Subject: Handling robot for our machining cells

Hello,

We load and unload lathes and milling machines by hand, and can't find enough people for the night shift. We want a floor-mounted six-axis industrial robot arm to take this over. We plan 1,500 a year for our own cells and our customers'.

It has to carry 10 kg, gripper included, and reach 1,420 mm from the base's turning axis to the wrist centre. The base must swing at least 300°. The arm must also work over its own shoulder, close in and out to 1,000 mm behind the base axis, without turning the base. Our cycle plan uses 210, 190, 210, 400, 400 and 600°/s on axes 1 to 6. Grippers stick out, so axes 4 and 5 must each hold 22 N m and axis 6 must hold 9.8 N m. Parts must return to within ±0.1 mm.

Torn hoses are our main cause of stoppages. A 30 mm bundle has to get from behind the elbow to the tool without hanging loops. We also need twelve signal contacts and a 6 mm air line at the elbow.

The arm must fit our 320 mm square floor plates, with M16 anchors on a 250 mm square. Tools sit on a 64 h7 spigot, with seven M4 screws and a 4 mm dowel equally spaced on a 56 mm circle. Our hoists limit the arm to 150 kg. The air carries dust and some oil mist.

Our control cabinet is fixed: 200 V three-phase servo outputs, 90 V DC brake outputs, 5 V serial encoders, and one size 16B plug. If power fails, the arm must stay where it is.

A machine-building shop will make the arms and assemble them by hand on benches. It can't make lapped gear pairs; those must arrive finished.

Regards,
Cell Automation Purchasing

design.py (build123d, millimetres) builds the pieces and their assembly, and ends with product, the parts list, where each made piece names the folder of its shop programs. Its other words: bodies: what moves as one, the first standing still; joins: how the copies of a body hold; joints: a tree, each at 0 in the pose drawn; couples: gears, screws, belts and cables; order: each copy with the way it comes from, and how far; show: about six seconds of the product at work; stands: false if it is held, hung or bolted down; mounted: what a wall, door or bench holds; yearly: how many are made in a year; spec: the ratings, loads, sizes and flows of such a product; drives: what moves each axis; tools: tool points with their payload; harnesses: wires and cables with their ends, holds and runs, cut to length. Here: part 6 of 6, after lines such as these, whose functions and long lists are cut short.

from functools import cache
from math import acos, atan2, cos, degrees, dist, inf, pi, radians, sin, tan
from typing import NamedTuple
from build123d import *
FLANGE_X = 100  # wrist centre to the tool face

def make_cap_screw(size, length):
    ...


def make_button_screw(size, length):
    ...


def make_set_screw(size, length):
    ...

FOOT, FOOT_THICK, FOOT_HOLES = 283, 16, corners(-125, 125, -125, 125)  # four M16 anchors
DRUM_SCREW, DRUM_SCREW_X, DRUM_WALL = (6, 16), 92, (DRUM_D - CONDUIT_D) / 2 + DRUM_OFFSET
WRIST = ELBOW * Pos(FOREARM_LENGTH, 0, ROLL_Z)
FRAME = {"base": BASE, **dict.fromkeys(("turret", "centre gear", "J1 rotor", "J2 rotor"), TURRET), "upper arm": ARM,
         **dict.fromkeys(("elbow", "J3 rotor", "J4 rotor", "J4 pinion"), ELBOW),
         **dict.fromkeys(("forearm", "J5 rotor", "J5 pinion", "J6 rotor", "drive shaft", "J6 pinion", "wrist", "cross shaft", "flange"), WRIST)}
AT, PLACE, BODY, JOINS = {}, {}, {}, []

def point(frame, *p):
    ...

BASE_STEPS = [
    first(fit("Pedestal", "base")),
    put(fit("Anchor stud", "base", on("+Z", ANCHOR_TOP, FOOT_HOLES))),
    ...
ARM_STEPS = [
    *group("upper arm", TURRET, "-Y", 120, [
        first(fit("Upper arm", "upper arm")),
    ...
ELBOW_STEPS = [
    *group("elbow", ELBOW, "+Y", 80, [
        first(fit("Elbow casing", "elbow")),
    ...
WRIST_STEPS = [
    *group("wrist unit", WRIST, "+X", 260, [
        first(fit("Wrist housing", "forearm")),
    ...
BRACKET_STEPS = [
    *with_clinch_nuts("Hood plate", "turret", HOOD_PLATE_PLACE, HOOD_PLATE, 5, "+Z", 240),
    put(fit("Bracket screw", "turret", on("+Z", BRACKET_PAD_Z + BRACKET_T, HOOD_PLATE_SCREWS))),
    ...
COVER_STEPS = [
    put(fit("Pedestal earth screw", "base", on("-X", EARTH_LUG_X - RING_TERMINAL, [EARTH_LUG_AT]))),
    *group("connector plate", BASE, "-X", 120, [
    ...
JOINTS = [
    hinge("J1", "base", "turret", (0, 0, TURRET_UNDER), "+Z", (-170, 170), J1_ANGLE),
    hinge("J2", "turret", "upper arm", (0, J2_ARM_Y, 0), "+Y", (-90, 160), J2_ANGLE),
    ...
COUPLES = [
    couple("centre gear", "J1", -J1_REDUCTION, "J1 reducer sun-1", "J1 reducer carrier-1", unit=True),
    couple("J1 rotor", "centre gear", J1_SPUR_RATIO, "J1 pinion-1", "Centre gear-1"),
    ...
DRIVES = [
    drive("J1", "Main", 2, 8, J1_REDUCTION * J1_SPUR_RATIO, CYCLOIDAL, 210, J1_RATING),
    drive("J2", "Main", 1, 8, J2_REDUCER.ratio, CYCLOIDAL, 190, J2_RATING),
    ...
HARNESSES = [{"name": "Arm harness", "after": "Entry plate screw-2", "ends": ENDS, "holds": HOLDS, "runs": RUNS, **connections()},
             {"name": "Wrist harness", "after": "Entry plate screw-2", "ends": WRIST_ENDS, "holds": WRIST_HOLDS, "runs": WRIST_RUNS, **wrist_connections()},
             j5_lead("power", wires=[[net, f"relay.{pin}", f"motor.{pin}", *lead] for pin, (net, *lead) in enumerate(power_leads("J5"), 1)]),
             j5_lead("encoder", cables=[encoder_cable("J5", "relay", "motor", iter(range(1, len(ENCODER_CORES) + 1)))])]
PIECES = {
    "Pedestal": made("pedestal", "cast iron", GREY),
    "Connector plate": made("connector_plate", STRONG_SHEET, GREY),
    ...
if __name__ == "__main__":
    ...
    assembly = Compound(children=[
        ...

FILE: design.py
        *[place * make_cap_screw(5, 16) for place in AT["J4 plate screw"]],  # J4 plate screw
        *[place * make_cap_screw(5, 14) for place in AT["Small motor screw"]],  # Small motor screw
        *[place * make_cap_screw(5, 40) for place in AT["J3 case bolt"]],  # J3 case bolt
        *[place * make_cap_screw(5, 35) for place in AT["J3 draw bolt"]],  # J3 draw bolt
        *[place * make_cap_screw(6, 18) for place in AT["J3 motor screw"]],  # J3 motor screw
        *[place * make_cap_screw(6, 40) for place in AT["Forearm bolt"]],  # Forearm bolt
        *[place * make_cap_screw(4, 10) for place in AT["J5 ring screw"]],  # J5 ring screw
        *[place * make_cap_screw(5, 25) for place in AT["J6 motor screw"]],  # J6 motor screw
        *[place * make_cap_screw(5, 60) for place in AT["Pillar bolt"]],  # Pillar bolt
        *[place * make_cap_screw(5, 20) for place in AT["Wrist plate screw"]],  # Wrist plate screw
        *[place * make_cap_screw(4, 10) for place in AT["Side cover screw"]],  # Side cover screw
        *[place * make_cap_screw(5, 35) for place in AT["Wrist bolt"]],  # Wrist bolt
        *[place * make_cap_screw(5, 120) for place in AT["Long wrist bolt"]],  # Long wrist bolt
        *[place * make_cap_screw(5, 6) for place in AT["Blanking screw"]],  # Blanking screw
        *[place * make_cap_screw(4, 6) for place in AT["Small blanking screw"]],  # Small blanking screw
        *[place * make_cap_screw(4, 16) for place in AT["Tilting housing screw"]],  # Tilting housing screw
        *[place * make_cap_screw(3, 20) for place in AT["Flange screw"]],  # Flange screw
        *[place * make_cap_screw(3, 35) for place in AT["J6 housing screw"]],  # J6 housing screw
        *[place * make_cap_screw(6, 12) for place in AT["Bracket screw"]],  # Bracket screw
        *[place * make_cap_screw(4, 8) for place in AT["Entry plate screw"]],  # Entry plate screw
        *[place * make_cap_screw(4, 8) for place in AT["Forearm bracket screw"]],  # Forearm bracket screw
        *[place * make_cap_screw(8, 16) for place in AT["Harness cover screw"]],  # Harness cover screw
        *[place * make_cap_screw(4, 8) for place in AT["Elbow cover screw"]],  # Elbow cover screw
        *[place * make_cap_screw(4, 50) for place in AT["Guide screw"]],  # Guide screw
        *[place * make_cap_screw(4, 10) for place in AT["Guide tail screw"]],  # Guide tail screw
        *[place * make_cap_screw(5, 10) for place in AT["Motor cover screw"]],  # Motor cover screw
        *[place * make_cap_screw(5, 16) for place in AT["Root cover rear screw"]],  # Root cover rear screw
        *[place * make_cap_screw(5, 30) for place in AT["Root cover front screw"]],  # Root cover front screw
        *[place * make_set_screw(*DRUM_SCREW) for place in AT["Drum set screw"]],  # Drum set screw
        *[place * make_button_screw(3, 8) for place in AT["Clamp ring screw"]],  # Clamp ring screw
        *[place * make_button_screw(4, 14) for place in AT["J4 clamp screw"]],  # J4 clamp screw
        *[place * make_button_screw(4, 10) for place in AT["Back cover screw"]],  # Back cover screw
        *[place * make_button_screw(4, 10) for place in AT["Elbow hood screw"]],  # Elbow hood screw
        *[place * make_button_screw(4, 8) for place in AT["Tie mount screw"]],  # Tie mount screw
        *[place * make_button_screw(5, 20) for place in AT["Gear case screw"]],  # Gear case screw
        *[place * make_button_screw(5, 16) for place in AT["Pillar screw"]],  # Pillar screw
        *[place * make_button_screw(5, 6) for place in AT["Forearm blanking screw"]],  # Forearm blanking screw
        *[place * make_button_screw(5, 8) for place in AT["Shoulder hood screw"]],  # Shoulder hood screw
    ])

product = {
    "name": "Six-axis industrial robot arm, 10 kg, 1420 mm",
    "yearly": 1500,
    "pieces": PIECES,
    "bodies": {body: [copy for copy in BODY if BODY[copy] == body] for body in FRAME},
    "joins": JOINS,
    "joints": JOINTS,
    "couples": COUPLES,
    "drives": DRIVES,
    "tools": [{"on": "Tool flange-1", "at": point(WRIST, FLANGE_X, 0, 0), "payload_kg": 10}],
    "harnesses": HARNESSES,
    "order": BASE_STEPS + ARM_STEPS + ELBOW_STEPS + WRIST_STEPS + BRACKET_STEPS + COVER_STEPS,
    "show": [
        {"move": {"J1": -50, "J2": 36, "J3": 14, "J5": -70}, "seconds": 1.2},
        {"move": {"J2": 61, "J3": 9, "J5": -40, "J6": 90}, "seconds": 0.8},
        {"move": {"J1": 0, "J2": 5, "J3": 20, "J4": 180, "J5": 60, "J6": -180}, "seconds": 1.4},
        {"move": {"J1": 70, "J2": 56, "J3": 14, "J4": 0, "J5": -50, "J6": 200}, "seconds": 1.5},
        {"move": {"J1": 0, "J2": 0, "J3": 0, "J5": 0, "J6": 0}, "seconds": 1.3},
    ],
    "stands": False,  # it is anchored to the floor
    "mounted": ["Pedestal-1", *[f"Anchor stud-{k + 1}" for k in range(len(FOOT_HOLES))]],
    "spec": {"grams": 130000, "volts": 200,
             "loads": [{"joint": "J4", "newton_metres": 22}, {"joint": "J5", "newton_metres": 22}, {"joint": "J6", "newton_metres": 9.8}]},
}
